**Kick-off: chest of drawers for bedrooms**

We need a tall wooden chest of drawers for couples in Japanese homes who store folded clothes and have little floor space. It sells at a middle price, so cost matters, but it must look and feel like furniture. Plan for 2,000 a year, delivered assembled.

**Storage**
- Six large loads of 8 kg, each of three stacks side by side. A stack is 250 mm wide, 320 mm deep and 110 mm high.
- Two small loads of 4 kg, each 350 mm wide and of the same depth and height.
- Every load has its own drawer, which comes out without tools for cleaning.

**Size and mass**
- At most 1,000 mm wide and 1,550 mm high.
- At most 520 mm from the wall to the front of the handles, drawers shut.
- At most 55 kg empty, for two people to carry.

**Use**
- A drawer can be drawn 250 mm and still be carried by the chest.
- A full large drawer needs no more than 35 N anywhere in that travel.
- Drawer bottoms sag no more than 4 mm.
- The top carries 30 kg.
- Handles take three fingers: 60 mm wide and 15 mm deep.
- No metal shows on the front or on an open drawer.
- Drawers don't jam between 35 and 75 % relative humidity.

**Safety**
- The chest is fixed to the wall in use. Studs are 455 mm apart, and skirting boards are up to 25 mm thick.
- Fixed, with every drawer full and drawn 250 mm, it must not tip when a 25 kg child hangs on one drawer front. The drawer and its support must not break either.
- Before it is fixed, and otherwise empty, it must stand with one full large drawer drawn 250 mm.

Processes and suppliers are open.

**Design reasoning**

**What the brief comes down to**

Plywood is taken at 0.65 kg/dm³ and softwood framing at 0.37. A wide drawer holds about 6 dm³ of wood, so it weighs 4 kg empty and 12 kg full (118 N). The hard case is the child: 245 N on one corner of a drawer that is mostly outside the chest.

**Layout**

1. **Six full-width drawers, with two half-width ones above.** Three stacks need 750 mm, so two columns of large drawers can't fit in 1,000 mm. Giving each small load its own tier would add 177 mm and bring the height to 1,545 mm, with two tiers half empty. Side by side, they share one.

2. **A tier pitch of 177 mm.** This is 18 mm of track, a 157 mm drawer side, 0.5 mm of glide tape and 1.5 mm of headroom. It leaves 130 mm from the drawer bottom to the top of its back. Seven tiers, the base and a 28 mm top make 1,368 mm.

3. **Hollow panels.** Sides and top are 3 mm plywood skins on cedar frames. Solid plywood would replace 10 dm³ of cedar with 24 dm³ of plywood, about 12 kg more. The chest would then weigh some 62 kg against a limit of 55.

**Carrying a drawer that hangs out**

4. **Wooden runners instead of metal slides.** Side-mounted slides show on an open drawer. Hidden undermount slides would roll more easily, but eight pairs are a large bought cost at a middle price. Waxed beech runners with nylon tape on the drawers cost little, and the drawer lifts out by hand. The price is friction near the end of the travel.

5. **Runners reach right to the drawer fronts.** With the child on a drawer drawn 250 mm, the load acts 280 mm ahead of the runner's nose, and 141 mm of drawer is still held behind it. The nose takes 245 × (280 + 141) / 141 = 730 N, plus about 100 N from the full drawer. If a front rail ran across the full width with the runner starting behind it, this 830 N would land on the rail's end. Instead, each 20 × 18 mm runner is glued to the side over 399.5 of its 402.5 mm, and screwed to both stiles. Two 8 × 60 mm dowels pass from the front stile through the runner into the rail.

6. **Rails tie the sides and stop the drawers.** They are 45 × 18 mm pine, fitted between the runners. Each drawer front hangs 10 mm below the top of its rail and shuts against it. The drawer's tail stays 5 mm short of the thin case back.

7. **The top tier has its own frame.** A 27 mm thick beech front rail, a pine rear rail and a 60 mm wide beech centre runner carry the inner sides of the small drawers. An 18 mm divider and a 17 mm guide behind it steer them. The guide is narrower, so no drawer strikes its end. Kickers under the top hold the tails down.

**Drawers that keep their fit**

8. **Plywood walls.** A 157 mm solid softwood side would swell about 157 × 0.25 % × 7 = 2.7 mm over a 7 % change in moisture content, more than the headroom. Plywood at 0.02 % moves 0.2 mm in height, and 1.2 mm across a wide drawer that has 2.5 mm of side play.

9. **Locked corners.** A 6 mm tongue on the front sits in a housing of the 9 mm side, so a pull bears on wood as well as glue. The sides run 32 mm past the back, which keeps more length in the case.

10. **A 4 mm bottom with its face grain front to back.** It then spans 357 mm, not 829. Under 8 kg spread evenly (0.000265 N/mm²), a simply supported strip sags 5 × 0.000265 × 357⁴ / (384 × 8,000 × 5.33) = 1.3 mm.

11. **Wooden pulls, glued in.** Each has a boss in a routed slot and an undercut pocket for the finger tips. Wide drawers have two, 510 mm apart, for two hands.

**Making 2,000 a year**

Saws, a moulder, routers and boring jigs suit this volume and need no costly tooling.

- Skins, back and bottoms: plain rectangles from the panel saw, some of them bored.
- Stiles: all holes that set the height of runners and rails are bored here, in one jig for each. The inner skin's holes are 1 mm larger, so they can't disagree.
- Ash edging and lippings: one section along the length, from the moulder, stained dark and lacquered.
- Rails, runners, divider and guide: crosscut from strip and bored as needed. Beech running faces are waxed.
- Drawer fronts and sides: routed. Grooves in the sides go half the thickness deep. A 4 mm ash cap hides the plies and slots on each front's upper edge.
- Pulls: cherry, arched on the moulder, then routed from both faces.
- Bought: beech dowels, wood screws, wire nails, nylon glide tape, a printed label and two buckled nylon straps.

**Assembly**

1. Press each side and glue on its lipping. Glue in the rail dowels, spread glue, slip the runners over them and screw these down.
2. Press the top and glue on its edging.
3. Join the frame of the top tier with its divider and guide.
4. Set the rails, plinth, base rail and frame on one side, and close the other side over them.
5. Add the case bottom, glue blocks, top and kickers.
6. Square the case, glue and nail on the back, and fit the chest halves of the straps.
7. Cap each drawer front, glue the drawer round its bottom, add pulls and tape, and slide it in. The right small drawer first gets its warning label.

**Check against the brief**

- Width and height: met, 900 and 1,368 mm.
- Wall to handles: met, 9 + 424 + 30 = 463 mm.
- Mass: not yet shown. The estimate is about 50 kg against 55, but the 56 dm³ or so of plywood would use up that margin at 0.74 kg/dm³. Its density must be fixed with the supplier, and a chest weighed.
- Large loads: met, 829 × 357 × 130 mm inside. Small loads: met, 395 mm wide.
- Removal without tools: met, by hand past 398 mm.
- Carried at 250 mm: met, with 141 mm still held.
- **Pull of 35 N: missed.** At a friction of 0.15 to 0.2, a full wide drawer starts at 18 to 24 N. At 250 mm its centre of mass is 89 mm beyond the nose, so the tail presses up with 118 × 89 / 141 = 74 N. The pull is then 0.15 to 0.2 × (118 + 2 × 74) = 40 to 53 N. It passes 35 N at about 205 to 235 mm. Before release, the nylon tape must give way to a slicker one, with a friction of at most 35 / (118 + 2 × 74) = 0.13 on waxed beech, to be measured on a full drawer. PTFE should be slick enough, but glue doesn't hold on it untreated. A tape with an etched or glass-cloth back has to be found, and its hold on the drawer sides tried. It may cost more and wear sooner. The model still has the nylon tape.
- Sag: met, about 1.3 mm, or 2.6 mm if creep doubles it, against 4.
- 30 kg on the top: met for a spread load. The two long rails alone see 300 × 850 / 4 / 9,680 = 6.6 N/mm², or about 8 at the front one's dowel holes; clear cedar breaks near 50. A single foot between the frame pieces rests on 3 mm plywood, and is to be tested. If that fails, the top needs more cross rails or a thicker skin.
- Handles: met, 72 mm wide and at least 18 mm deep.
- No metal showing: met, as the drawers and their pulls are glued and hold none.
- Humidity: met by calculation. Drawer side and beech runner (0.4 % per 1 %) swell 0.2 + 0.5 = 0.7 mm in 1.5 mm of headroom, and the width 1.2 mm in 2.5 mm.
- Studs and skirting: met, with straps 455 mm apart across a 30 mm gap.
- Tipping when fixed: met by static calculation. Full drawers (56 N m) and child (64 N m), less the case's 45 N m, leave 75 N m. At 1.35 m height that is 55 N, or about 80 N along the sloping straps, which are rated at 500 N each.
- Strength of drawer and supports under the child: to be tested, first on the inner corner of a small drawer. There, with both small drawers drawn, about 830 N lands on the middle of the beech front rail. At 18 mm, like the other rails, it alone would see 830 × 810 / 4 / 1,780 = 94 N/mm² at its dowel holes, which leaves little in hand. So it is 27 mm thick, which gives 830 × 810 / 4 / (33 × 27² / 6) = 42 N/mm². The extra 9 mm lies below, where the drawer backs still pass about 8 mm under it.
- Standing before it is fixed: met, with about 70 N m in hand by estimate.
- Cost: not costed. Parts and labour must be priced at 2,000 a year before release.

**Trade-offs, and hazards still open**

- Unfixed, the chest tips with all drawers full and drawn 250 mm. It would fail the unanchored tests of ASTM F2057, so the straps are essential. The buyer has yet to say whether it may be sold on that footing.
- There is no outward stop: a drawer leaves its runners at 398 mm. A label inside the right small drawer, above the clothes, warns of this and of tipping. But a full large drawer is 12 kg and could fall on someone, so a stop released by hand must be added unless the buyer, still to be asked, finds the label enough.
- Pulled by one handle, a wide drawer jams once less than about 2 × 0.2 × 255 = 102 mm is held, near 290 mm. Beyond that it takes both hands.

design.py (build123d, millimetres) builds the pieces and their assembly, and ends with product, the parts list, where each made piece names the folder of its shop programs. Its other words: bodies: what moves as one, the first standing still; joins: how the copies of a body hold; joints: a tree, each at 0 in the pose drawn; stops: copies that meet at the end of a range; order: each copy with the way it comes from, and how far; show: about six seconds of the product at work; stands: false if it is held, hung or bolted down; mounted: what a wall, door or bench holds; comes_out: pulls right out; carries: the load of its use; yearly: how many are made in a year; spec: the ratings, loads, sizes and flows of such a product.

FILE: design.py
"""Seven-tier clothes chest: hollow panels, a dowelled case and eight drawers on wooden runners."""
from build123d import *


# Outside; y = 0 is the face of the shut drawers
WIDTH, DEPTH, CASE_H, OPENING = 900, 430, 1340, 850
TOP_T, TOP_NOSE = 28, 6
EDGING_T, EDGING_R, BEAD_H, BEAD_SET, BEAD_RISE = 7, 4, 6, 2, 1
LIP_NOSE, LIP_RISE, LIP_R, LIP_SEEN, LIP_D = 3, 4, 3, 9, 24
TIERS, PITCH, FIRST_Z, TIER_GAP, END_GAP, MID_GAP = 7, 177, 100, 2, 1.5, 3
FRONT_T, FRONT_BEVEL, FRONT_BREAK = 18, 3, 0.5
CAP_T = 4  # solid lipping on the upper edge of a front
AJAR = 6

# Pulls
PULL_L, PULL_W, PULL_R, PULL_H, PULL_EDGE, CROWN_L, PULL_SPAN = 113, 37, 4, 9, 2, 83, 510
POCKET_L, POCKET_W, POCKET_R, POCKET_D, MOUTH_R = 72, 19, 6, 20, 3
HOOK, HOOK_H, HOOK_R = 4, 13, 8  # undercut for the finger tips
BOSS_L, BOSS_W, BOSS_R, BOSS_H = 84, 33, 8, 13.5

# Hollow panels
SKIN, CORE = 3, 15  # the case's back and bottom are as thick as a skin
FRONT_STILE_W, REAR_STILE_W, BATTEN_W, VENT = 50, 40, 36, 5
TOP_RAIL_W, CROSS_W = 60, 40

# Inside the case
RAIL_W, RAIL_T, RAIL_LAP = 45, 18, 10  # a front hangs RAIL_LAP below the top of its rail
DIVIDER_RAIL_T = 27  # the extra thickness lies below, clear of the drawer backs
RUNNER_W, CENTRE_W, NOSE_R = 20, 60, 3  # an open drawer bears on the round noses of its runners
DIVIDER_T, KICKER_T = 18, 9
GUIDE_W, GUIDE_H, GUIDE_SEAT = 17, 18, 3  # narrower than the divider, so that no drawer strikes its end
GUIDE_PLAY = 1  # beside the divider; under half of MID_GAP, so the small fronts can't meet
PLINTH_T, BLOCK, BLOCK_H, BACK_Z = 15, 30, 70, 50
FIT, RELIEF = 0.2, 0.5  # play across a glued joint; room at a sawn end

# Drawer boxes
WALL, WALL_R, PLY = 9, 1.5, 4  # plywood walls and bottom
BOX_L, HEADROOM, TAIL, TAIL_LEAD = 410, 1.5, 32, 4  # the sides run on behind the back, and end in a lead-in
BACK_LIFT, BACK_H = 2, 140  # a back stays clear of the rails
TAPE_T, TAPE_W, TAPE_LEG = 0.25, 19, 12  # glide tape
LABEL, LABEL_Y, LABEL_DROP = (0.2, 120, 30), 60, 5  # high on a drawer side, so that the clothes don't hide it
LOCK, GROOVE_D, GROOVE_Z = 6, 4.5, 8  # LOCK: lip, slot and tongue at the ends of a front

# Fastenings
DOWEL, DOWEL_L, DOWEL_PLAY = 6, 30, 0.1
RAIL_DOWEL, RAIL_DOWEL_L, RAIL_DOWEL_IN = 8, 60, 17  # from a rail, through the runner and this far into the side
PASS = 1  # a skin's holes are this much larger than the dowels and screws, which hold in the frames
RAIL_DOWELS, BASE_DOWELS, TOP_DOWEL_PITCH = (12, 34), (24, 64), 118  # from the rail's face, from the floor
CENTRE_DOWELS = -20, 20  # they place the centre runner, and with it the guide
SCREW, SCREW_L, SCREW_CLEAR, SCREW_PILOT, SCREW_END = 3, 35, 3.2, 2, 23  # one near each end of a runner; heads are 2 d across
NAIL, NAIL_L, NAIL_HEAD, NAIL_HEAD_T = 1.2, 16, 2.4, 0.5
BACK_NAIL_X, BACK_NAIL_Z = (-280, 0, 280), range(130, CASE_H, 230)

# Anti-tip kit: like any tall chest it is strapped to the wall's studs, against several open drawers or a climbing child
WALL_GAP, STRAP_W, STRAP_T, STUD_PITCH = 30, 20, 1.5, 455  # the gap clears a skirting board; the usual pitch of Japanese wall studs
EYE_T, EYE_DROP, BUCKLE = 3, 16, (24, 14, 6)
ANCHOR, ANCHOR_L, WALL_SCREW_L, ANCHOR_CLEAR, ANCHOR_PILOT, ANCHOR_DEPTH = 3.5, 30, 50, 4, 2.2, 26  # its screws

# Worked out
HANDS = (-1, 1)  # left, right
SIDE_T = CORE + 2 * SKIN
CORE_X = (OPENING + SIDE_T) / 2
REAR_Y = DEPTH - TOP_NOSE
BACK_Y = REAR_Y - SKIN  # the frames stop short of the outer skins: the rebate for the back
FRAME_Y, SKIN_Y = LIP_D - LIP_NOSE, LIP_SEEN - LIP_NOSE
BATTEN_Y, REAR_STILE_Y = FRAME_Y + FRONT_STILE_W, BACK_Y - REAR_STILE_W
BATTEN_L = REAR_STILE_Y - BATTEN_Y
TOP_W, TOP_Y, TOP_CORE = WIDTH - 2 * EDGING_T, EDGING_T - TOP_NOSE, TOP_T - 2 * SKIN
TOP_MID, CROSS_L = (TOP_Y + BACK_Y) / 2, BACK_Y - TOP_Y - 2 * TOP_RAIL_W
END_X = (TOP_W - CROSS_W) / 2
FRONT_Z = [FIRST_Z + tier * PITCH for tier in range(TIERS)]
RAIL_Z = [z + RAIL_LAP - RAIL_T / 2 for z in FRONT_Z]
RAIL_L, RUNNER_L = OPENING - 2 * RUNNER_W, BACK_Y - RELIEF - FRONT_T
CENTRE_Y = FRONT_T + RAIL_W
CENTRE_L = BACK_Y - RAIL_W - RELIEF - CENTRE_Y
DECK_Z = FRONT_Z[-1] + RAIL_LAP  # what the small drawers stand on
FLOOR_Z = RAIL_Z[0] - RAIL_T / 2 - SKIN  # underside of the case bottom
PLINTH_H = FLOOR_Z + SKIN - RELIEF
WIDE_W, FRONT_H = OPENING - 2 * END_GAP, PITCH - TIER_GAP
CAP_Z = FRONT_H - CAP_T
NARROW_W = (WIDE_W - MID_GAP) / 2
NARROW_X = (NARROW_W + MID_GAP) / 2
SMALL_W, BOX_H = (OPENING - DIVIDER_T) / 2 - END_GAP - GUIDE_PLAY, PITCH - RAIL_T - HEADROOM - 2 * TAPE_T
SMALL_X = (WIDE_W - SMALL_W) / 2
INSET = NARROW_W - SMALL_W  # a narrow front reaches this far past its box, toward the middle
BOX_Y, BOX_Z = FRONT_T - 2 * LOCK, RAIL_LAP + TAPE_T  # from the lower edge of the front's face
LOCK_Y, HOUSING_Y = 1.5 * LOCK, BOX_L - TAIL - WALL / 2  # from the front end of a drawer side
BOTTOM_Y = FRONT_T - LOCK + RELIEF
BOTTOM_L = BOX_Y + BOX_L - TAIL - WALL + GROOVE_D - RELIEF - BOTTOM_Y
TAPE_L = BOX_Y + BOX_L - TAIL_LEAD - FRONT_T
POCKET_Z, ARCH_RISE = PULL_H - POCKET_D, PULL_H - PULL_EDGE
ARCH_R = PULL_W ** 2 / (8 * ARCH_RISE) + ARCH_RISE / 2
DOWEL_HOLE = DOWEL_L / 2  # a dowel is first glued into a blind hole, so half of it stands out
RAIL_DOWEL_HOLE = RAIL_DOWEL_L - RAIL_DOWEL_IN - RUNNER_W + 2 * RELIEF
FRONT_DOWEL_Y, REAR_DOWEL_Y = [FRONT_T + d for d in RAIL_DOWELS], [BACK_Y - d for d in RAIL_DOWELS]
SCREW_Y = FRONT_T + SCREW_END, BACK_Y - SCREW_END
TOP_DOWEL_Y = [TOP_MID + k * TOP_DOWEL_PITCH for k in (-1, 0, 1)]
RAIL_HOLES = [(y, z) for z in RAIL_Z for y in FRONT_DOWEL_Y]
PLINTH_HOLES, BASE_HOLES = ([(y, z) for z in BASE_DOWELS] for y in (FRAME_Y + PLINTH_T / 2, BACK_Y - PLINTH_T / 2))
FRONT_SCREWS, REAR_SCREWS = ([(y, z) for z in RAIL_Z] for y in SCREW_Y)
ANCHORS = [(s * STUD_PITCH / 2, CASE_H + TOP_T / 2) for s in HANDS]
TOP_HOLES = [(s * CORE_X, y) for s in HANDS for y in TOP_DOWEL_Y] + [(0, y) for y in FRONT_DOWEL_Y]

C, MIN, MAX = Align.CENTER, Align.MIN, Align.MAX
UP, DOWN, LEFT, RIGHT, FORE, AFT = (0, 0, 1), (0, 0, -1), (-1, 0, 0), (1, 0, 0), (0, -1, 0), (0, 1, 0)


def facing(point, way):
    """A place whose z axis points out of the face, that way."""
    return Plane(point, z_dir=way).location


def board(x, y, z, align=(C, MIN, MIN)):
    """A plain sawn piece."""
    with BuildPart() as piece:
        Box(x, y, z, align=align)
    return piece.part


# Sides: faced plywood skins on a light cedar frame. Each piece has x = 0 in its middle and y = 0 at its front edge.
def make_outer_skin():
    return board(SKIN, REAR_Y - SKIN_Y, CASE_H)


def side_board(thickness, width, front, holes):
    """An upright piece of a side. holes gives the places (y, z) for each diameter."""
    with BuildPart() as piece:
        Box(thickness, width, CASE_H, align=(C, MIN, MIN))
        for d, places in holes.items():
            with Locations([facing((0, y - front, z), RIGHT) for y, z in places]):
                Hole(d / 2)
    return piece.part


# All that sets the height of a runner or rail is bored in the stiles, each in one jig
FRONT_STILE = CORE, FRONT_STILE_W, FRAME_Y, {RAIL_DOWEL: RAIL_HOLES, DOWEL: PLINTH_HOLES, SCREW_PILOT: FRONT_SCREWS}
REAR_STILE = CORE, REAR_STILE_W, REAR_STILE_Y, {DOWEL: BASE_HOLES, SCREW_PILOT: REAR_SCREWS}
INNER_SKIN = SKIN, BACK_Y - FRAME_Y, FRAME_Y, {RAIL_DOWEL + PASS: RAIL_HOLES, DOWEL + PASS: PLINTH_HOLES + BASE_HOLES, SCREW + PASS: FRONT_SCREWS + REAR_SCREWS}


def make_inner_skin():
    return side_board(*INNER_SKIN)


def make_front_stile():
    return side_board(*FRONT_STILE)


def make_rear_stile():
    return side_board(*REAR_STILE)


def make_side_rail():
    """Closes the frame. Its holes take the top's dowels above, and vent the panel below."""
    with BuildPart() as rail:
        Box(CORE, BATTEN_L, BATTEN_W, align=(C, MIN, C))
        with Locations([(0, y - BATTEN_Y) for y in TOP_DOWEL_Y]):
            Hole(DOWEL / 2)
    return rail.part


def make_batten():
    """Backs the skin behind a runner and locates nothing; the vent joins the cells above and below."""
    with BuildPart() as batten:
        Box(CORE, BATTEN_L, BATTEN_W, align=(C, MIN, C))
        with Locations((0, BATTEN_L / 2)):
            Hole(VENT / 2)
    return batten.part


def make_lipping():
    """Rounded front edge of a side, rebated for the outer skin. The left one is turned end for end."""
    with BuildPart() as lipping:
        with BuildSketch() as section:
            with BuildLine():
                nose = ThreePointArc((-SIDE_T / 2, LIP_RISE), (0, 0), (SIDE_T / 2, LIP_RISE))
                Polyline(nose @ 1, (SIDE_T / 2, LIP_D), (-SIDE_T / 2, LIP_D), nose @ 0)
            make_face()
            fillet(section.vertices().sort_by(Axis.Y)[:2], LIP_R)
            with Locations((SIDE_T / 2, LIP_SEEN)):
                Rectangle(SKIN, LIP_D, align=(MAX, MIN), mode=Mode.SUBTRACT)
        extrude(amount=CASE_H / 2, both=True)
    return lipping.part


# Top: two skins on a light cedar frame, edged on three sides
def make_top_skin():
    return board(TOP_W, REAR_Y - TOP_Y, SKIN)


def make_under_skin():
    with BuildPart() as skin:
        Box(TOP_W, BACK_Y - TOP_Y, SKIN, align=(C, MIN, MIN))
        with Locations([(x, y - TOP_Y) for x, y in TOP_HOLES]):
            Hole((DOWEL + PASS) / 2)
        with Locations((SMALL_X / 2, TOP_MID - TOP_Y)):
            Hole(VENT / 2)
    return skin.part


def make_top_front_rail():
    with BuildPart() as rail:
        Box(TOP_W, TOP_RAIL_W, TOP_CORE, align=(C, MIN, MIN))
        with Locations([facing((0, y - TOP_Y, 0), DOWN) for y in FRONT_DOWEL_Y]):
            Hole(DOWEL / 2, DOWEL_HOLE - SKIN)
    return rail.part


def make_top_rear_rail():
    """Takes the screws of the straps."""
    with BuildPart() as rail:
        Box(TOP_W, TOP_RAIL_W, TOP_CORE, align=(C, MIN, MIN))
        with Locations([facing((x, TOP_RAIL_W, TOP_CORE / 2), AFT) for x, z in ANCHORS]):
            Hole(ANCHOR_PILOT / 2, ANCHOR_DEPTH)
    return rail.part


def make_top_end_rail():
    with BuildPart() as rail:
        Box(CROSS_W, CROSS_L, TOP_CORE, align=(C, C, MIN))
        with Locations([facing((CORE_X - END_X, y - TOP_MID, 0), DOWN) for y in TOP_DOWEL_Y]):
            Hole(DOWEL / 2, DOWEL_HOLE - SKIN)
    return rail.part


def make_top_cross_rail():
    with BuildPart() as rail:
        Box(CROSS_W, CROSS_L, TOP_CORE, align=(C, C, MIN))
        with Locations(facing((0, 0, TOP_CORE / 2), RIGHT)):
            Hole(VENT / 2)
    return rail.part


def edging(length, mitred):
    """A rounded face over a bead, toward -y. length is that of the glued face."""
    with BuildPart() as strip:
        with BuildSketch(Plane.YZ) as section:
            with BuildLine():
                bead = SagittaArc((BEAD_SET - EDGING_T, 0), (BEAD_SET - EDGING_T, BEAD_H), BEAD_RISE)
                Polyline(bead @ 1, (-EDGING_T, BEAD_H + BEAD_SET), (-EDGING_T, TOP_T), (0, TOP_T), (0, 0), bead @ 0)
            make_face()
            fillet(section.vertices().group_by(Axis.X)[0], EDGING_R)
        extrude(amount=length / 2 + 2 * EDGING_T, both=True)
        for s in HANDS:
            split(bisect_by=Plane((s * length / 2, 0, 0), z_dir=(s, s in mitred, 0)), keep=Keep.BOTTOM)
    return strip.part


FRONT_EDGING, LEFT_EDGING, RIGHT_EDGING = (TOP_W, HANDS), (REAR_Y - TOP_Y, [1]), (REAR_Y - TOP_Y, [-1])


def make_front_edging():
    return edging(*FRONT_EDGING)


def make_left_edging():
    return edging(*LEFT_EDGING)


def make_right_edging():
    return edging(*RIGHT_EDGING)


def make_kicker():
    """Lies over a side of a small drawer, and keeps it from tipping to the end of its stroke."""
    return board(RUNNER_W, RUNNER_L, KICKER_T, (C, MIN, MAX))


# Drawer frames and base. The runners reach the front and carry the drawers; the rails lie between them and tie the sides.
def front_rail(thickness):
    """The drawer fronts shut against its face. Its top is level with the runners, whatever its thickness."""
    with BuildPart() as rail:
        with Locations((0, 0, RAIL_T / 2)):
            Box(RAIL_L, RAIL_W, thickness, align=(C, MIN, MAX))
        fillet(rail.edges().filter_by(Axis.X).group_by(Axis.Y)[0], NOSE_R)
        with Locations([facing((s * RAIL_L / 2, y, 0), (s, 0, 0)) for s in HANDS for y in RAIL_DOWELS]):
            Hole(RAIL_DOWEL / 2, RAIL_DOWEL_HOLE)
    return rail.part


def make_rail():
    return front_rail(RAIL_T)


def make_divider_rail():
    """Thicker than the others, as the inner sides of both small drawers bear on its middle."""
    with BuildPart() as rail:
        add(front_rail(DIVIDER_RAIL_T))
        with Locations([(0, y) for y in RAIL_DOWELS]):
            Hole(DOWEL / 2)
        with Locations([facing((x, RAIL_W, 0), AFT) for x in CENTRE_DOWELS]):
            Hole(DOWEL / 2, DOWEL_HOLE)
    return rail.part


def make_rear_rail():
    """Dowelled between the top runners; it carries the centre runner. y = 0 is its rear face."""
    with BuildPart() as rail:
        Box(RAIL_L, RAIL_W, RAIL_T, align=(C, MAX, C))
        with Locations([facing((s * RAIL_L / 2, -y, 0), (s, 0, 0)) for s in HANDS for y in RAIL_DOWELS]):
            Hole(DOWEL / 2, DOWEL_HOLE)
        with Locations([facing((x, -RAIL_W, 0), FORE) for x in CENTRE_DOWELS]):
            Hole(DOWEL / 2, DOWEL_HOLE)
    return rail.part


def make_runner():
    """One piece of track from end to end: located by the rail's dowels, and glued and screwed to the side."""
    with BuildPart() as runner:
        Box(RUNNER_W, RUNNER_L, RAIL_T, align=(C, MIN, C))
        fillet(runner.edges().filter_by(Axis.X).group_by(Axis.Y)[0], NOSE_R)
        with Locations([facing((0, y, 0), RIGHT) for y in RAIL_DOWELS]):
            Hole(RAIL_DOWEL / 2)
        with Locations([facing((RUNNER_W / 2, y - FRONT_T, 0), RIGHT) for y in SCREW_Y]):
            CounterSinkHole(SCREW_CLEAR / 2, SCREW, counter_sink_angle=90)
    return runner.part


def make_top_runner():
    with BuildPart() as runner:
        add(make_runner())
        with Locations([facing((0, y - FRONT_T, 0), RIGHT) for y in REAR_DOWEL_Y]):
            Hole(DOWEL / 2)
    return runner.part


def make_centre_runner():
    """Dowelled to both rails, and grooved for the guide."""
    with BuildPart() as runner:
        Box(CENTRE_W, CENTRE_L, RAIL_T, align=(C, MIN, C))
        with Locations((0, 0, RAIL_T / 2)):
            Box(GUIDE_W + FIT, CENTRE_L, GUIDE_SEAT, align=(C, MIN, MAX), mode=Mode.SUBTRACT)
        with Locations([facing((x, y, 0), way) for x in CENTRE_DOWELS for y, way in ((0, FORE), (CENTRE_L, AFT))]):
            Hole(DOWEL / 2, DOWEL_HOLE + RELIEF)
    return runner.part


def make_centre_guide():
    return board(GUIDE_W, CENTRE_L, GUIDE_H)


def make_divider():
    with BuildPart() as divider:
        Box(DIVIDER_T, RAIL_W, CASE_H - DECK_Z, align=(C, MIN, MIN))
        with Locations([facing((0, y, 0), DOWN) for y in RAIL_DOWELS]):
            Hole(DOWEL / 2, DOWEL_HOLE)
        with Locations([facing((0, y, CASE_H - DECK_Z), UP) for y in RAIL_DOWELS]):
            Hole(DOWEL / 2, DOWEL_HOLE + 2 * RELIEF)
    return divider.part


def base_board():
    with BuildPart() as piece:
        Box(OPENING, PLINTH_T, PLINTH_H, align=(C, C, MIN))
        with Locations([facing((s * OPENING / 2, 0, z), (s, 0, 0)) for s in HANDS for z in BASE_DOWELS]):
            Hole(DOWEL / 2, DOWEL_HOLE)
    return piece.part


def make_plinth():
    return base_board()


def make_base_rail():
    return base_board()


def make_glue_block():
    with BuildPart() as block:
        with BuildSketch():
            Polygon((0, 0), (BLOCK, 0), (0, BLOCK), align=None)
        extrude(amount=-BLOCK_H)
    return block.part


def make_case_bottom():
    return board(OPENING - 2 * RELIEF, BACK_Y - FRAME_Y - 2 * (PLINTH_T + RELIEF), SKIN)


def make_case_back():
    with BuildPart() as back:
        Box(TOP_W - 2 * RELIEF, SKIN, CASE_H + TOP_T - SKIN - RELIEF - BACK_Z, align=(C, MIN, MIN))
        with Locations([facing((x, SKIN, z - BACK_Z), AFT) for x, z in ANCHORS]):
            Hole(ANCHOR_CLEAR / 2)
    return back.part


# Drawers
def front(width, rebates, pulls):
    """Each side (left, right) lies in a rebate, where a tongue locks into it. Grooved for the bottom, slotted for the pulls."""
    with BuildPart() as piece:  # ash-faced plywood; the edges are broken within the veneer, and lacquer seals the ends
        Box(width, FRONT_T, CAP_Z, align=(C, MIN, MIN))
        chamfer(piece.faces().sort_by(Axis.Y)[0].edges().sort_by(Axis.Z)[:3], FRONT_BREAK)
        for s, rebate in zip(HANDS, rebates):
            with Locations((s * (width - rebate) / 2, BOX_Y)):
                Box(rebate, LOCK, CAP_Z, align=(C, MIN, MIN), mode=Mode.SUBTRACT)
            with Locations((s * (width - rebate + GROOVE_D) / 2, FRONT_T)):
                Box(rebate - GROOVE_D, LOCK, CAP_Z, align=(C, MAX, MIN), mode=Mode.SUBTRACT)
        with Locations((0, FRONT_T, BOX_Z + GROOVE_Z)):
            Box(width, LOCK, PLY + FIT, align=(C, MAX, MIN), mode=Mode.SUBTRACT)
        with BuildSketch(Plane.XZ):
            with Locations([(x, FRONT_H / 2) for x in pulls]):
                RectangleRounded(BOSS_L + FIT, BOSS_W + FIT, BOSS_R + FIT / 2)
        extrude(amount=-BOSS_H - RELIEF, mode=Mode.SUBTRACT)
    return piece.part


WIDE_FRONT = WIDE_W, (WALL, WALL), [s * PULL_SPAN / 2 for s in HANDS]
LEFT_FRONT = NARROW_W, (WALL, WALL + INSET), [0]
RIGHT_FRONT = NARROW_W, (WALL + INSET, WALL), [0]


def make_wide_front():
    return front(*WIDE_FRONT)


def make_left_front():
    return front(*LEFT_FRONT)


def make_right_front():
    return front(*RIGHT_FRONT)


def cap(width):
    """Carries the bevel of a front, and hides its plies and lock slots."""
    with BuildPart() as strip:
        Box(width, FRONT_T, CAP_T, align=(C, MIN, MIN))
        chamfer(strip.edges().group_by(Axis.Z)[-1].sort_by(Axis.Y)[0], FRONT_BEVEL)
    return strip.part


def make_wide_cap():
    return cap(WIDE_W)


def make_narrow_cap():
    return cap(NARROW_W)

def drawer_side(hand):
    """Grooved for the bottom, and housed for the front's tongue and the back. It runs on its taped edges."""
    inside = -hand * (WALL - GROOVE_D) / 2
    with BuildPart() as side:
        with BuildSketch(Plane.XZ):
            RectangleRounded(WALL, BOX_H, WALL_R, align=(C, MIN))
        extrude(amount=-BOX_L)
        with BuildSketch(Plane.YZ) as outline:
            Rectangle(BOX_L, BOX_H, align=(MIN, MIN))
            chamfer(outline.vertices().group_by(Axis.X)[-1], TAIL_LEAD)
        extrude(amount=WALL, both=True, mode=Mode.INTERSECT)
        with Locations((inside, 0, GROOVE_Z)):
            Box(GROOVE_D, BOX_L, PLY + FIT, align=(C, MIN, MIN), mode=Mode.SUBTRACT)
        for y, width in ((LOCK_Y, LOCK), (HOUSING_Y, WALL)):
            with Locations((inside, y)):
                Box(GROOVE_D, width + FIT, BOX_H, align=(C, C, MIN), mode=Mode.SUBTRACT)
    return side.part


def make_left_drawer_side():
    return drawer_side(-1)


def make_right_drawer_side():
    return drawer_side(1)


def drawer_back(width):
    """Grooved for the bottom, which thus sets the height of all four walls."""
    with BuildPart() as back:
        with BuildSketch(Plane.YZ):
            RectangleRounded(WALL, BACK_H, WALL_R, align=(C, MIN))
            with Locations((-WALL / 2, GROOVE_Z - BACK_LIFT)):
                Rectangle(GROOVE_D, PLY + FIT, align=(MIN, MIN), mode=Mode.SUBTRACT)
        extrude(amount=width / 2 - WALL + GROOVE_D, both=True)
    return back.part


def make_wide_back():
    return drawer_back(WIDE_W)


def make_narrow_back():
    return drawer_back(SMALL_W)


def drawer_bottom(width):
    """Glued into grooves all round. Its face grain runs from front to back, the short way."""
    return board(width - 2 * (WALL - GROOVE_D + RELIEF), BOTTOM_L, PLY)

def make_wide_bottom():
    return drawer_bottom(WIDE_W)


def make_narrow_bottom():
    return drawer_bottom(SMALL_W)


def make_pull():
    """Arched across its height and bevelled at the ends. z = 0 lies on the drawer front, and y is up."""
    with BuildPart() as pull:
        with BuildSketch():
            RectangleRounded(PULL_L, PULL_W, PULL_R)
        extrude(amount=PULL_H)
        with BuildSketch():
            RectangleRounded(BOSS_L, BOSS_W, BOSS_R)
        extrude(amount=-BOSS_H)
        with BuildSketch(Plane.XY.offset(POCKET_Z)):
            RectangleRounded(POCKET_L, POCKET_W, POCKET_R)
        extrude(amount=POCKET_D, mode=Mode.SUBTRACT)
        fillet(pull.faces().sort_by(Axis.Z)[-1].inner_wires()[0].edges(), MOUTH_R)
        with BuildSketch(Plane.XY.offset(POCKET_Z)):
            with Locations((0, POCKET_W / 2 + HOOK - HOOK_R)):
                SlotOverall(POCKET_L, 2 * HOOK_R)
        extrude(amount=HOOK_H, mode=Mode.SUBTRACT)
        with BuildSketch(Plane.YZ):
            with Locations((0, PULL_H - ARCH_R)):
                Circle(ARCH_R)
        extrude(amount=PULL_L, both=True, mode=Mode.INTERSECT)
        for s in HANDS:
            bevel = Plane((s * CROWN_L / 2, 0, PULL_H), z_dir=(s * ARCH_RISE, 0, (PULL_L - CROWN_L) / 2))
            split(bisect_by=bevel, keep=Keep.BOTTOM)
    return pull.part


# Bought
def fluted_dowel(d, length):
    with BuildPart() as dowel:
        Cylinder((d - DOWEL_PLAY) / 2, length)
        chamfer(dowel.edges().filter_by(GeomType.CIRCLE), 2 * RELIEF)
    return dowel.part


def make_dowel():
    return fluted_dowel(DOWEL, DOWEL_L)


def make_rail_dowel():
    return fluted_dowel(RAIL_DOWEL, RAIL_DOWEL_L)


def make_glide_tape():
    """Folded round an outer edge of a drawer side, so that it both carries and steers. The wood lies toward +x and +z."""
    with BuildPart() as tape:
        with BuildSketch(Plane.XZ):
            with BuildLine():
                FilletPolyline((WALL - WALL_R, 0), (0, 0), (0, TAPE_LEG), radius=WALL_R)
                FilletPolyline((WALL - WALL_R, -TAPE_T), (-TAPE_T, -TAPE_T), (-TAPE_T, TAPE_LEG), radius=WALL_R + TAPE_T)
                Line((WALL - WALL_R, 0), (WALL - WALL_R, -TAPE_T))
                Line((0, TAPE_LEG), (-TAPE_T, TAPE_LEG))
            make_face()
        extrude(amount=TAPE_L / 2, both=True)
    return tape.part


def wood_screw(d, length):
    with BuildPart() as screw:
        Cylinder(d / 2, length, align=(C, C, MAX))
        Cone(d / 2, d, d / 2, align=(C, C, MAX))
    return screw.part


def make_runner_screw():
    return wood_screw(SCREW, SCREW_L)


def make_strap_screw():
    return wood_screw(ANCHOR, ANCHOR_L)


def make_wall_screw():
    return wood_screw(ANCHOR, WALL_SCREW_L)


def make_strap():
    """A nylon band in two halves: one is screwed to the chest and one to the wall, then they are buckled and drawn tight."""
    with BuildPart() as strap:
        Box(STRAP_W, WALL_GAP, STRAP_T)
        Box(*BUCKLE)
        for s in HANDS:
            with Locations((0, s * (WALL_GAP - EYE_T) / 2, -s * (EYE_DROP + STRAP_W / 2) / 2)):
                Box(STRAP_W, EYE_T, EYE_DROP + STRAP_W / 2)
            with Locations(facing((0, s * (WALL_GAP / 2 - EYE_T), -s * EYE_DROP), (0, -s, 0))):
                CounterSinkHole(ANCHOR_CLEAR / 2, ANCHOR, counter_sink_angle=90)
    return strap.part


def make_nail():
    with BuildPart() as nail:
        Cylinder(NAIL / 2, NAIL_L, align=(C, C, MAX))
        Cylinder(NAIL_HEAD / 2, NAIL_HEAD_T, align=(C, C, MIN))
    return nail.part


def make_label():
    """Warns of tipping, and that the drawers have no outward stop. The wood lies toward +x."""
    return board(*LABEL, (MAX, MIN, MAX))


# Each drawer from the lowest up: the middle of its box, the face of its front, the lower edge of its sides, and its width
DRAWERS = [(0, 0, z + BOX_Z, WIDE_W) for z in FRONT_Z[:-1]] + [(x, y, FRONT_Z[-1] + BOX_Z, SMALL_W) for x, y in ((-SMALL_X, -AJAR), (SMALL_X, 0))]
WIDE, SMALL = DRAWERS[:-2], DRAWERS[-2:]
PULLS = [(x, 0, z) for z in FRONT_Z[:-1] for x in WIDE_FRONT[2]] + [(-NARROW_X, -AJAR, FRONT_Z[-1]), (NARROW_X, 0, FRONT_Z[-1])]
BLOCKS = [(-OPENING / 2, FRAME_Y + PLINTH_T), (OPENING / 2, FRAME_Y + PLINTH_T), (OPENING / 2, BACK_Y - PLINTH_T), (-OPENING / 2, BACK_Y - PLINTH_T)]
BACK_NAILS = [(s * CORE_X, z) for s in HANDS for z in BACK_NAIL_Z] + [(x, z) for x in BACK_NAIL_X for z in ((BACK_Z + PLINTH_H) / 2, RAIL_Z[-1], CASE_H + TOP_T / 2)]
RUNNER_X, KICKER_X = (OPENING - RUNNER_W) / 2, (DIVIDER_T + RUNNER_W) / 2

if __name__ == "__main__":
    outer_skin, inner_skin, front_stile, rear_stile = make_outer_skin(), make_inner_skin(), make_front_stile(), make_rear_stile()
    side_rail, batten, lipping, end_rail, cross_rail = make_side_rail(), make_batten(), make_lipping(), make_top_end_rail(), make_top_cross_rail()
    kicker, rail, runner, top_runner, block = make_kicker(), make_rail(), make_runner(), make_top_runner(), make_glue_block()
    wide_front, left_side, right_side, pull = make_wide_front(), make_left_drawer_side(), make_right_drawer_side(), make_pull()
    wide_back, narrow_back, wide_bottom, narrow_bottom = make_wide_back(), make_narrow_back(), make_wide_bottom(), make_narrow_bottom()
    wide_cap, narrow_cap, tape, strap = make_wide_cap(), make_narrow_cap(), make_glide_tape(), make_strap()
    dowel, rail_dowel, nail, runner_screw = make_dowel(), make_rail_dowel(), make_nail(), make_runner_screw()
    assembly = Compound(children=[
        *[Location((s * (CORE_X + (CORE + SKIN) / 2), SKIN_Y, 0)) * outer_skin for s in HANDS],  # Outer skin
        *[Location((s * (OPENING + SKIN) / 2, FRAME_Y, 0)) * inner_skin for s in HANDS],  # Inner skin
        *[Location((s * CORE_X, FRAME_Y, 0)) * front_stile for s in HANDS],  # Front stile
        *[Location((s * CORE_X, REAR_STILE_Y, 0)) * rear_stile for s in HANDS],  # Rear stile
        *[Location((s * CORE_X, BATTEN_Y, z)) * side_rail for s in HANDS for z in (BATTEN_W / 2, CASE_H - BATTEN_W / 2)],  # Side rail
        *[Location((s * CORE_X, BATTEN_Y, z)) * batten for s in HANDS for z in RAIL_Z],  # Batten
        *[Location((s * CORE_X, -LIP_NOSE, CASE_H / 2), (0, 180 * (s < 0), 0)) * lipping for s in HANDS],  # Lipping
        Location((0, TOP_Y, CASE_H + TOP_T - SKIN)) * make_top_skin(),  # Top skin-1
        Location((0, TOP_Y, CASE_H)) * make_under_skin(),  # Under skin-1
        Location((0, TOP_Y, CASE_H + SKIN)) * make_top_front_rail(),  # Top front rail-1
        Location((0, BACK_Y - TOP_RAIL_W, CASE_H + SKIN)) * make_top_rear_rail(),  # Top rear rail-1
        *[Location((s * END_X, TOP_MID, CASE_H + SKIN), (0, 0, 180 * (s < 0))) * end_rail for s in HANDS],  # Top end rail
        *[Location((x, TOP_MID, CASE_H + SKIN)) * cross_rail for x in (-SMALL_X, 0, SMALL_X)],  # Top cross rail
        Location((0, TOP_Y, CASE_H)) * make_front_edging(),  # Front edging-1
        Location((-TOP_W / 2, (TOP_Y + REAR_Y) / 2, CASE_H), (0, 0, -90)) * make_left_edging(),  # Left edging-1
        Location((TOP_W / 2, (TOP_Y + REAR_Y) / 2, CASE_H), (0, 0, 90)) * make_right_edging(),  # Right edging-1
        *[Location((s * x, FRONT_T, CASE_H)) * kicker for s in HANDS for x in (RUNNER_X, KICKER_X)],  # Kicker
        *[Location((0, FRONT_T, z)) * rail for z in RAIL_Z[:-1]],  # Rail
        Location((0, BACK_Y, RAIL_Z[-1])) * make_rear_rail(),  # Rear rail-1
        Location((0, FRONT_T, RAIL_Z[-1])) * make_divider_rail(),  # Divider rail-1
        *[Location((s * RUNNER_X, FRONT_T, z), (0, 180 * (s > 0), 0)) * runner for s in HANDS for z in RAIL_Z[:-1]],  # Runner
        *[Location((s * RUNNER_X, FRONT_T, RAIL_Z[-1]), (0, 180 * (s > 0), 0)) * top_runner for s in HANDS],  # Top runner
        Location((0, CENTRE_Y, RAIL_Z[-1])) * make_centre_runner(),  # Centre runner-1
        Location((0, CENTRE_Y, DECK_Z - GUIDE_SEAT)) * make_centre_guide(),  # Centre guide-1
        Location((0, FRONT_T, DECK_Z)) * make_divider(),  # Divider-1
        Location((0, FRAME_Y + PLINTH_T / 2, 0)) * make_plinth(),  # Plinth-1
        Location((0, BACK_Y - PLINTH_T / 2, 0)) * make_base_rail(),  # Base rail-1
        *[Location((x, y, FLOOR_Z), (0, 0, 90 * k)) * block for k, (x, y) in enumerate(BLOCKS)],  # Glue block
        Location((0, FRAME_Y + PLINTH_T + RELIEF, FLOOR_Z)) * make_case_bottom(),  # Case bottom-1
        Location((0, BACK_Y, BACK_Z)) * make_case_back(),  # Case back-1
        *[Location((0, 0, z)) * wide_front for z in FRONT_Z[:-1]],  # Wide front
        Location((-NARROW_X, -AJAR, FRONT_Z[-1])) * make_left_front(),  # Left front-1
        Location((NARROW_X, 0, FRONT_Z[-1])) * make_right_front(),  # Right front-1
        *[Location((0, 0, z + CAP_Z)) * wide_cap for z in FRONT_Z[:-1]],  # Wide cap
        *[Location((x, y, FRONT_Z[-1] + CAP_Z)) * narrow_cap for x, y in ((-NARROW_X, -AJAR), (NARROW_X, 0))],  # Narrow cap
        *[Location((x - (w - WALL) / 2, y + BOX_Y, z)) * left_side for x, y, z, w in DRAWERS],  # Left drawer side
        *[Location((x + (w - WALL) / 2, y + BOX_Y, z)) * right_side for x, y, z, w in DRAWERS],  # Right drawer side
        *[Location((x, y + BOX_Y + HOUSING_Y, z + BACK_LIFT)) * wide_back for x, y, z, w in WIDE],  # Wide back
        *[Location((x, y + BOX_Y + HOUSING_Y, z + BACK_LIFT)) * narrow_back for x, y, z, w in SMALL],  # Narrow back
        *[Location((x, y + BOTTOM_Y, z + GROOVE_Z)) * wide_bottom for x, y, z, w in WIDE],  # Wide bottom
        *[Location((x, y + BOTTOM_Y, z + GROOVE_Z)) * narrow_bottom for x, y, z, w in SMALL],  # Narrow bottom
        *[Location((x, y, z + FRONT_H / 2), (90, 0, 0)) * pull for x, y, z in PULLS],  # Pull
        *[Location((x + s * w / 2, y + FRONT_T + TAPE_L / 2, z + up * BOX_H), (180 * up, 0, 180 * (s > 0))) * tape for x, y, z, w in DRAWERS for s in HANDS for up in (0, 1)],  # Glide tape
        Location((SMALL_X + SMALL_W / 2 - WALL, LABEL_Y, SMALL[-1][2] + BOX_H - LABEL_DROP)) * make_label(),  # Warning label-1
        *[facing((s * (OPENING / 2 + RAIL_DOWEL_IN - RAIL_DOWEL_L / 2), y, z), RIGHT) * rail_dowel for s in HANDS for y, z in RAIL_HOLES],  # Rail dowel
        *[facing((s * OPENING / 2, y, z), RIGHT) * dowel for s in HANDS for y, z in PLINTH_HOLES + BASE_HOLES],  # Case dowel
        *[facing((s * RAIL_L / 2, y, RAIL_Z[-1]), RIGHT) * dowel for s in HANDS for y in REAR_DOWEL_Y],  # Frame dowel
        *[facing((x, y, RAIL_Z[-1]), AFT) * dowel for y in (CENTRE_Y, BACK_Y - RAIL_W) for x in CENTRE_DOWELS],  # Frame dowel
        *[Location((x, y, CASE_H)) * dowel for x, y in TOP_HOLES],  # Top dowel
        *[Location((0, y, DECK_Z)) * dowel for y in FRONT_DOWEL_Y],  # Divider dowel
        *[facing((s * RAIL_L / 2, y, z), (-s, 0, 0)) * runner_screw for s in HANDS for y, z in FRONT_SCREWS + REAR_SCREWS],  # Runner screw
        *[facing((x, REAR_Y, z), AFT) * nail for x, z in BACK_NAILS],  # Back nail
        *[Location((x, REAR_Y + WALL_GAP / 2, z - EYE_DROP)) * strap for x, z in ANCHORS],  # Wall strap
        *[facing((x, REAR_Y + EYE_T, z), AFT) * make_strap_screw() for x, z in ANCHORS],  # Strap screw
        *[facing((x, REAR_Y + WALL_GAP - EYE_T, z - 2 * EYE_DROP), FORE) * make_wall_screw() for x, z in ANCHORS],  # Wall screw
    ])


def copies(piece, count, lot=0):
    """The names of count copies of a piece, in the first or a later lot of that many."""
    return [f"{piece}-{lot * count + k + 1}" for k in range(count)]


def put(names, way, travel):
    return {"put": names, "from": way, "travel": travel}


def glue(some, others):
    return [[a, b, "glue"] for a in some for b in others]


joins, order, bodies = [], [], {"case": []}
rails, base = copies("Rail", TIERS - 1) + ["Divider rail-1"], ["Plinth-1", "Base rail-1"]

# Each side is pressed and lipped; the rail dowels place its runners, and the screws draw them down
for k, s in enumerate(HANDS):
    outer, inner, fore, aft, lip, top = (f"{p}-{k + 1}" for p in ("Outer skin", "Inner skin", "Front stile", "Rear stile", "Lipping", "Top runner"))
    cross, runners, inward = copies("Side rail", 2, k) + copies("Batten", TIERS, k), copies("Runner", TIERS - 1, k) + [top], (-s, 0, 0)
    joins += glue([outer, inner], [fore, aft, *cross]) + glue([fore, aft], cross) + glue([lip], [outer, fore]) + glue([inner], runners + base)
    order += [{"group": f"side {k + 1}", "steps": [
        {"put": [outer]}, put([fore, aft], inward, 30), put(cross, inward, 30), put([inner], inward, 30), put([lip], FORE, 40),
        put(copies("Rail dowel", len(RAIL_HOLES), k), inward, 30), put(runners, inward, 60), put(copies("Runner screw", 2 * TIERS, k), inward, 60)]}]
    for n, pair in enumerate(zip(rails, runners)):
        joins += glue(copies("Rail dowel", 2, k * TIERS + n), [*pair, fore]) + [[*pair, "glue"]]
    for n, pair in enumerate(zip(base, (fore, aft))):
        joins += glue(copies("Case dowel", 2, 2 * k + n), pair)
    joins += glue(copies("Frame dowel", 2, k), [top, "Rear rail-1"]) + glue([top], ["Rear rail-1"])
    joins += glue(copies("Top dowel", len(TOP_DOWEL_Y), k), [f"Side rail-{2 * k + 2}", f"Top end rail-{k + 1}"]) + glue(["Under skin-1"], [f"Side rail-{2 * k + 2}"])
    joins += glue([inner], [f"Glue block-{k + 1}", f"Glue block-{4 - k}"]) + glue([aft], ["Case back-1"]) + glue([runners[0]], ["Case bottom-1"])

# The top, the frame under the small drawers, and the case
long_rails, cross_rails = ["Top front rail-1", "Top rear rail-1"], copies("Top end rail", 2) + copies("Top cross rail", 3)
top_dowels, divider_dowels = copies("Top dowel", len(TOP_HOLES)), copies("Divider dowel", 2)
left_dowels, right_dowels, fore_dowels, aft_dowels = (copies("Frame dowel", 2, k) for k in range(4))
joins += glue(["Top skin-1", "Under skin-1"], long_rails + cross_rails) + glue(long_rails, cross_rails) + glue(["Under skin-1"], copies("Kicker", 4))
joins += glue(["Front edging-1"], ["Top front rail-1"]) + glue(["Left edging-1"], ["Top end rail-1"]) + glue(["Right edging-1"], ["Top end rail-2"])
joins += glue(["Centre runner-1"], ["Divider rail-1", "Centre guide-1", *fore_dowels, *aft_dowels]) + glue(fore_dowels, ["Divider rail-1"]) + glue(aft_dowels, ["Rear rail-1"])
joins += glue(divider_dowels, ["Divider rail-1", "Divider-1"]) + glue(top_dowels[-2:], ["Divider-1", "Top front rail-1"])
joins += glue(["Plinth-1"], ["Glue block-1", "Glue block-2"]) + glue(["Base rail-1"], ["Glue block-3", "Glue block-4"])
joins += glue(["Case bottom-1"], ["Rail-1", *copies("Glue block", 4)]) + glue(["Case back-1"], ["Top rear rail-1", "Rear rail-1", "Base rail-1"])

order += [
    {"group": "top", "steps": [
        {"put": ["Under skin-1"]}, put(long_rails, UP, 30), put(cross_rails, UP, 40), put(["Top skin-1"], UP, 30), put(["Front edging-1"], FORE, 30),
        put(["Left edging-1"], LEFT, 30), put(["Right edging-1"], RIGHT, 30), put(top_dowels, DOWN, 30)]},
    *[{"group": f"dowelled {member}", "steps": [
        {"put": [member]}, put(copies("Case dowel", 2, n), LEFT, 30), put(copies("Case dowel", 2, n + 2), RIGHT, 30)]} for n, member in enumerate(base)],
    {"group": "divider", "steps": [{"put": ["Divider-1"]}, put(divider_dowels, DOWN, 30)]},
    {"group": "rear rail", "steps": [{"put": ["Rear rail-1"]}, put(left_dowels, LEFT, 30), put(right_dowels, RIGHT, 30), put(aft_dowels, FORE, 30)]},
    {"group": "frame", "steps": [
        {"put": ["Divider rail-1"]}, put(fore_dowels, AFT, 30), put(["Centre runner-1"], AFT, 30), put(["@rear rail"], AFT, 30),
        put(["@divider"], UP, 30), put(["Centre guide-1"], UP, 30)]},
    {"group": "straps", "steps": [{"put": copies("Wall strap", 2)}, put(copies("Wall screw", 2), FORE, 90)]},
    {"put": ["@side 1"]}, put(rails[:-1], RIGHT, 40), *[put([f"@dowelled {member}"], RIGHT, 70) for member in base], put(["@frame"], RIGHT, 40),
    put(["@side 2"], RIGHT, 70), put(["Case bottom-1"], DOWN, 100), put(copies("Glue block", 4), DOWN, 100), put(["@top"], UP, 40),
    put(copies("Kicker", 4), FORE, DEPTH), put(["Case back-1"], AFT, 30), put(copies("Back nail", len(BACK_NAILS)), AFT, 40),
    put(["@straps"], AFT, 30), put(copies("Strap screw", 2), AFT, 130)]

# The drawers
fronts = copies("Wide front", len(WIDE)) + ["Left front-1", "Right front-1"]
caps = copies("Wide cap", len(WIDE)) + copies("Narrow cap", 2)
backs = copies("Wide back", len(WIDE)) + copies("Narrow back", 2)
bottoms = copies("Wide bottom", len(WIDE)) + copies("Narrow bottom", 2)
pulls = [copies("Pull", 2, k) for k in range(len(WIDE))] + [[name] for name in copies("Pull", len(PULLS))[-2:]]
for k, (face, edge, back, bottom, grips) in enumerate(zip(fronts, caps, backs, bottoms, pulls)):
    left, right, name, tapes = f"Left drawer side-{k + 1}", f"Right drawer side-{k + 1}", f"drawer {k + 1}", copies("Glide tape", 4, k)
    bodies[name] = [face, edge, left, right, back, bottom, *grips, *tapes]
    joins += glue([left, right], [face, back, bottom]) + glue([face], [edge, bottom, *grips]) + glue([back], [bottom]) + glue([left], tapes[:2]) + glue([right], tapes[2:])
    order += [{"group": name, "steps": [
        {"put": [face]}, put([edge], UP, 30), put([bottom], AFT, 30), put([back], AFT, 30), put([left], LEFT, 30), put([right], RIGHT, 30),
        put(grips, FORE, 30), put(tapes[::2], DOWN, 30), put(tapes[1::2], UP, 30)]}, put([f"@{name}"], FORE, DEPTH)]

# The last drawer, at the top right, carries the label inside its right side
bodies[name].append("Warning label-1")
joins += glue([right], ["Warning label-1"])
order[-2]["steps"].append(put(["Warning label-1"], LEFT, 30))

PALE, DARK = "ash", "rosewood"
MADE = [
    ("plywood", PALE, ["Outer skin", "Plinth", "Wide front", "Left front", "Right front"]),
    ("plywood", DARK, ["Top skin"]),
    ("plywood", "plywood", ["Inner skin", "Under skin", "Case bottom", "Case back", "Left drawer side", "Right drawer side",
                            "Wide back", "Narrow back", "Wide bottom", "Narrow bottom"]),
    ("ash", PALE, ["Wide cap", "Narrow cap"]),
    ("ash", DARK, ["Lipping", "Front edging", "Left edging", "Right edging"]),
    ("cedar", "cedar", ["Front stile", "Rear stile", "Side rail", "Batten", "Top front rail", "Top rear rail", "Top end rail", "Top cross rail"]),
    ("pine", "pine", ["Rail", "Rear rail", "Divider", "Base rail", "Glue block"]),
    ("beech", "beech", ["Runner", "Top runner", "Divider rail", "Centre runner", "Centre guide", "Kicker"]),
    ("cherry", "cherry", ["Pull"]),
]

STROKE = BOX_Y + BOX_L - FRONT_T  # here a drawer leaves its runners and is lifted away
DRAWN_DEPTH = PULL_H + AJAR + REAR_Y + WALL_GAP - EYE_T + WALL_SCREW_L  # from the foremost pull to the tips of the wall screws

product = {
    "name": "Seven-tier clothes chest",
    "yearly": 2000,
    "pieces": {
        **{name: {"folder": name.lower().replace(" ", "_"), "material": material, "finish": finish} for material, finish, names in MADE for name in names},
        **{name: {"bought": f"fluted beech dowel {DOWEL} x {DOWEL_L}", "material": "beech", "finish": "beech"} for name in ("Case dowel", "Frame dowel", "Top dowel", "Divider dowel")},
        "Rail dowel": {"bought": f"fluted beech dowel {RAIL_DOWEL} x {RAIL_DOWEL_L}", "material": "beech", "finish": "beech"},
        "Glide tape": {"bought": f"self-adhesive nylon glide tape {TAPE_W} x {TAPE_T}", "material": "PA6", "finish": "white plastic"},
        "Warning label": {"bought": f"self-adhesive printed nylon label {LABEL[1]} x {LABEL[2]}", "material": "PA6", "finish": "white plastic"},
        "Back nail": {"bought": f"wire nail {NAIL} x {NAIL_L}", "material": "mild steel S235", "finish": "zinc steel"},
        "Runner screw": {"bought": f"WOOD {SCREW}x{SCREW_L}"},
        "Wall strap": {"bought": f"nylon anti-tip strap {STRAP_W} wide with buckle, 500 N", "material": "PA6", "finish": "white plastic"},
        "Strap screw": {"bought": f"WOOD {ANCHOR}x{ANCHOR_L}"},
        "Wall screw": {"bought": f"WOOD {ANCHOR}x{WALL_SCREW_L}"},
    },
    "bodies": bodies,
    "joins": joins,
    # As is usual in chests of this kind, the drawers have no outward stop: they lift out for airing and carrying
    "joints": [{"name": f"drawer {k + 1}", "type": "slide", "on": "case", "moves": f"drawer {k + 1}", "at": [x, DEPTH / 2, z], "axis": FORE,
                "range": [y, y + STROKE], "comes_out": True} for k, (x, y, z, w) in enumerate(DRAWERS)],
    "stops": [{"joint": f"drawer {k + 1}", "at": y, "between": [fronts[k], rails[min(k, TIERS - 1)]]} for k, (x, y, z, w) in enumerate(DRAWERS)],
    "order": order,
    "show": [{"move": {"drawer 7": 240}, "seconds": 1}, {"move": {"drawer 7": 0, "drawer 8": 240}, "seconds": 1.2},
             {"move": {"drawer 8": 0, "drawer 5": 280}, "seconds": 1.4}, {"move": {"drawer 5": 0, "drawer 2": 280}, "seconds": 1.4},
             {"move": {"drawer 2": 0}, "seconds": 1}],
    "carries": [{"on": ["Top skin-1"], "newtons": 300}, {"on": bottoms[:-2], "newtons": 80 * len(WIDE)}, {"on": bottoms[-2:], "newtons": 40 * len(SMALL)}],
    # It rests on the floor, and in use is held to the wall by its straps
    "stands": False, "mounted": copies("Wall strap", 2) + copies("Wall screw", 2),
    "spec": {"size": [WIDTH, DRAWN_DEPTH, CASE_H + TOP_T], "grams": 50000},
}
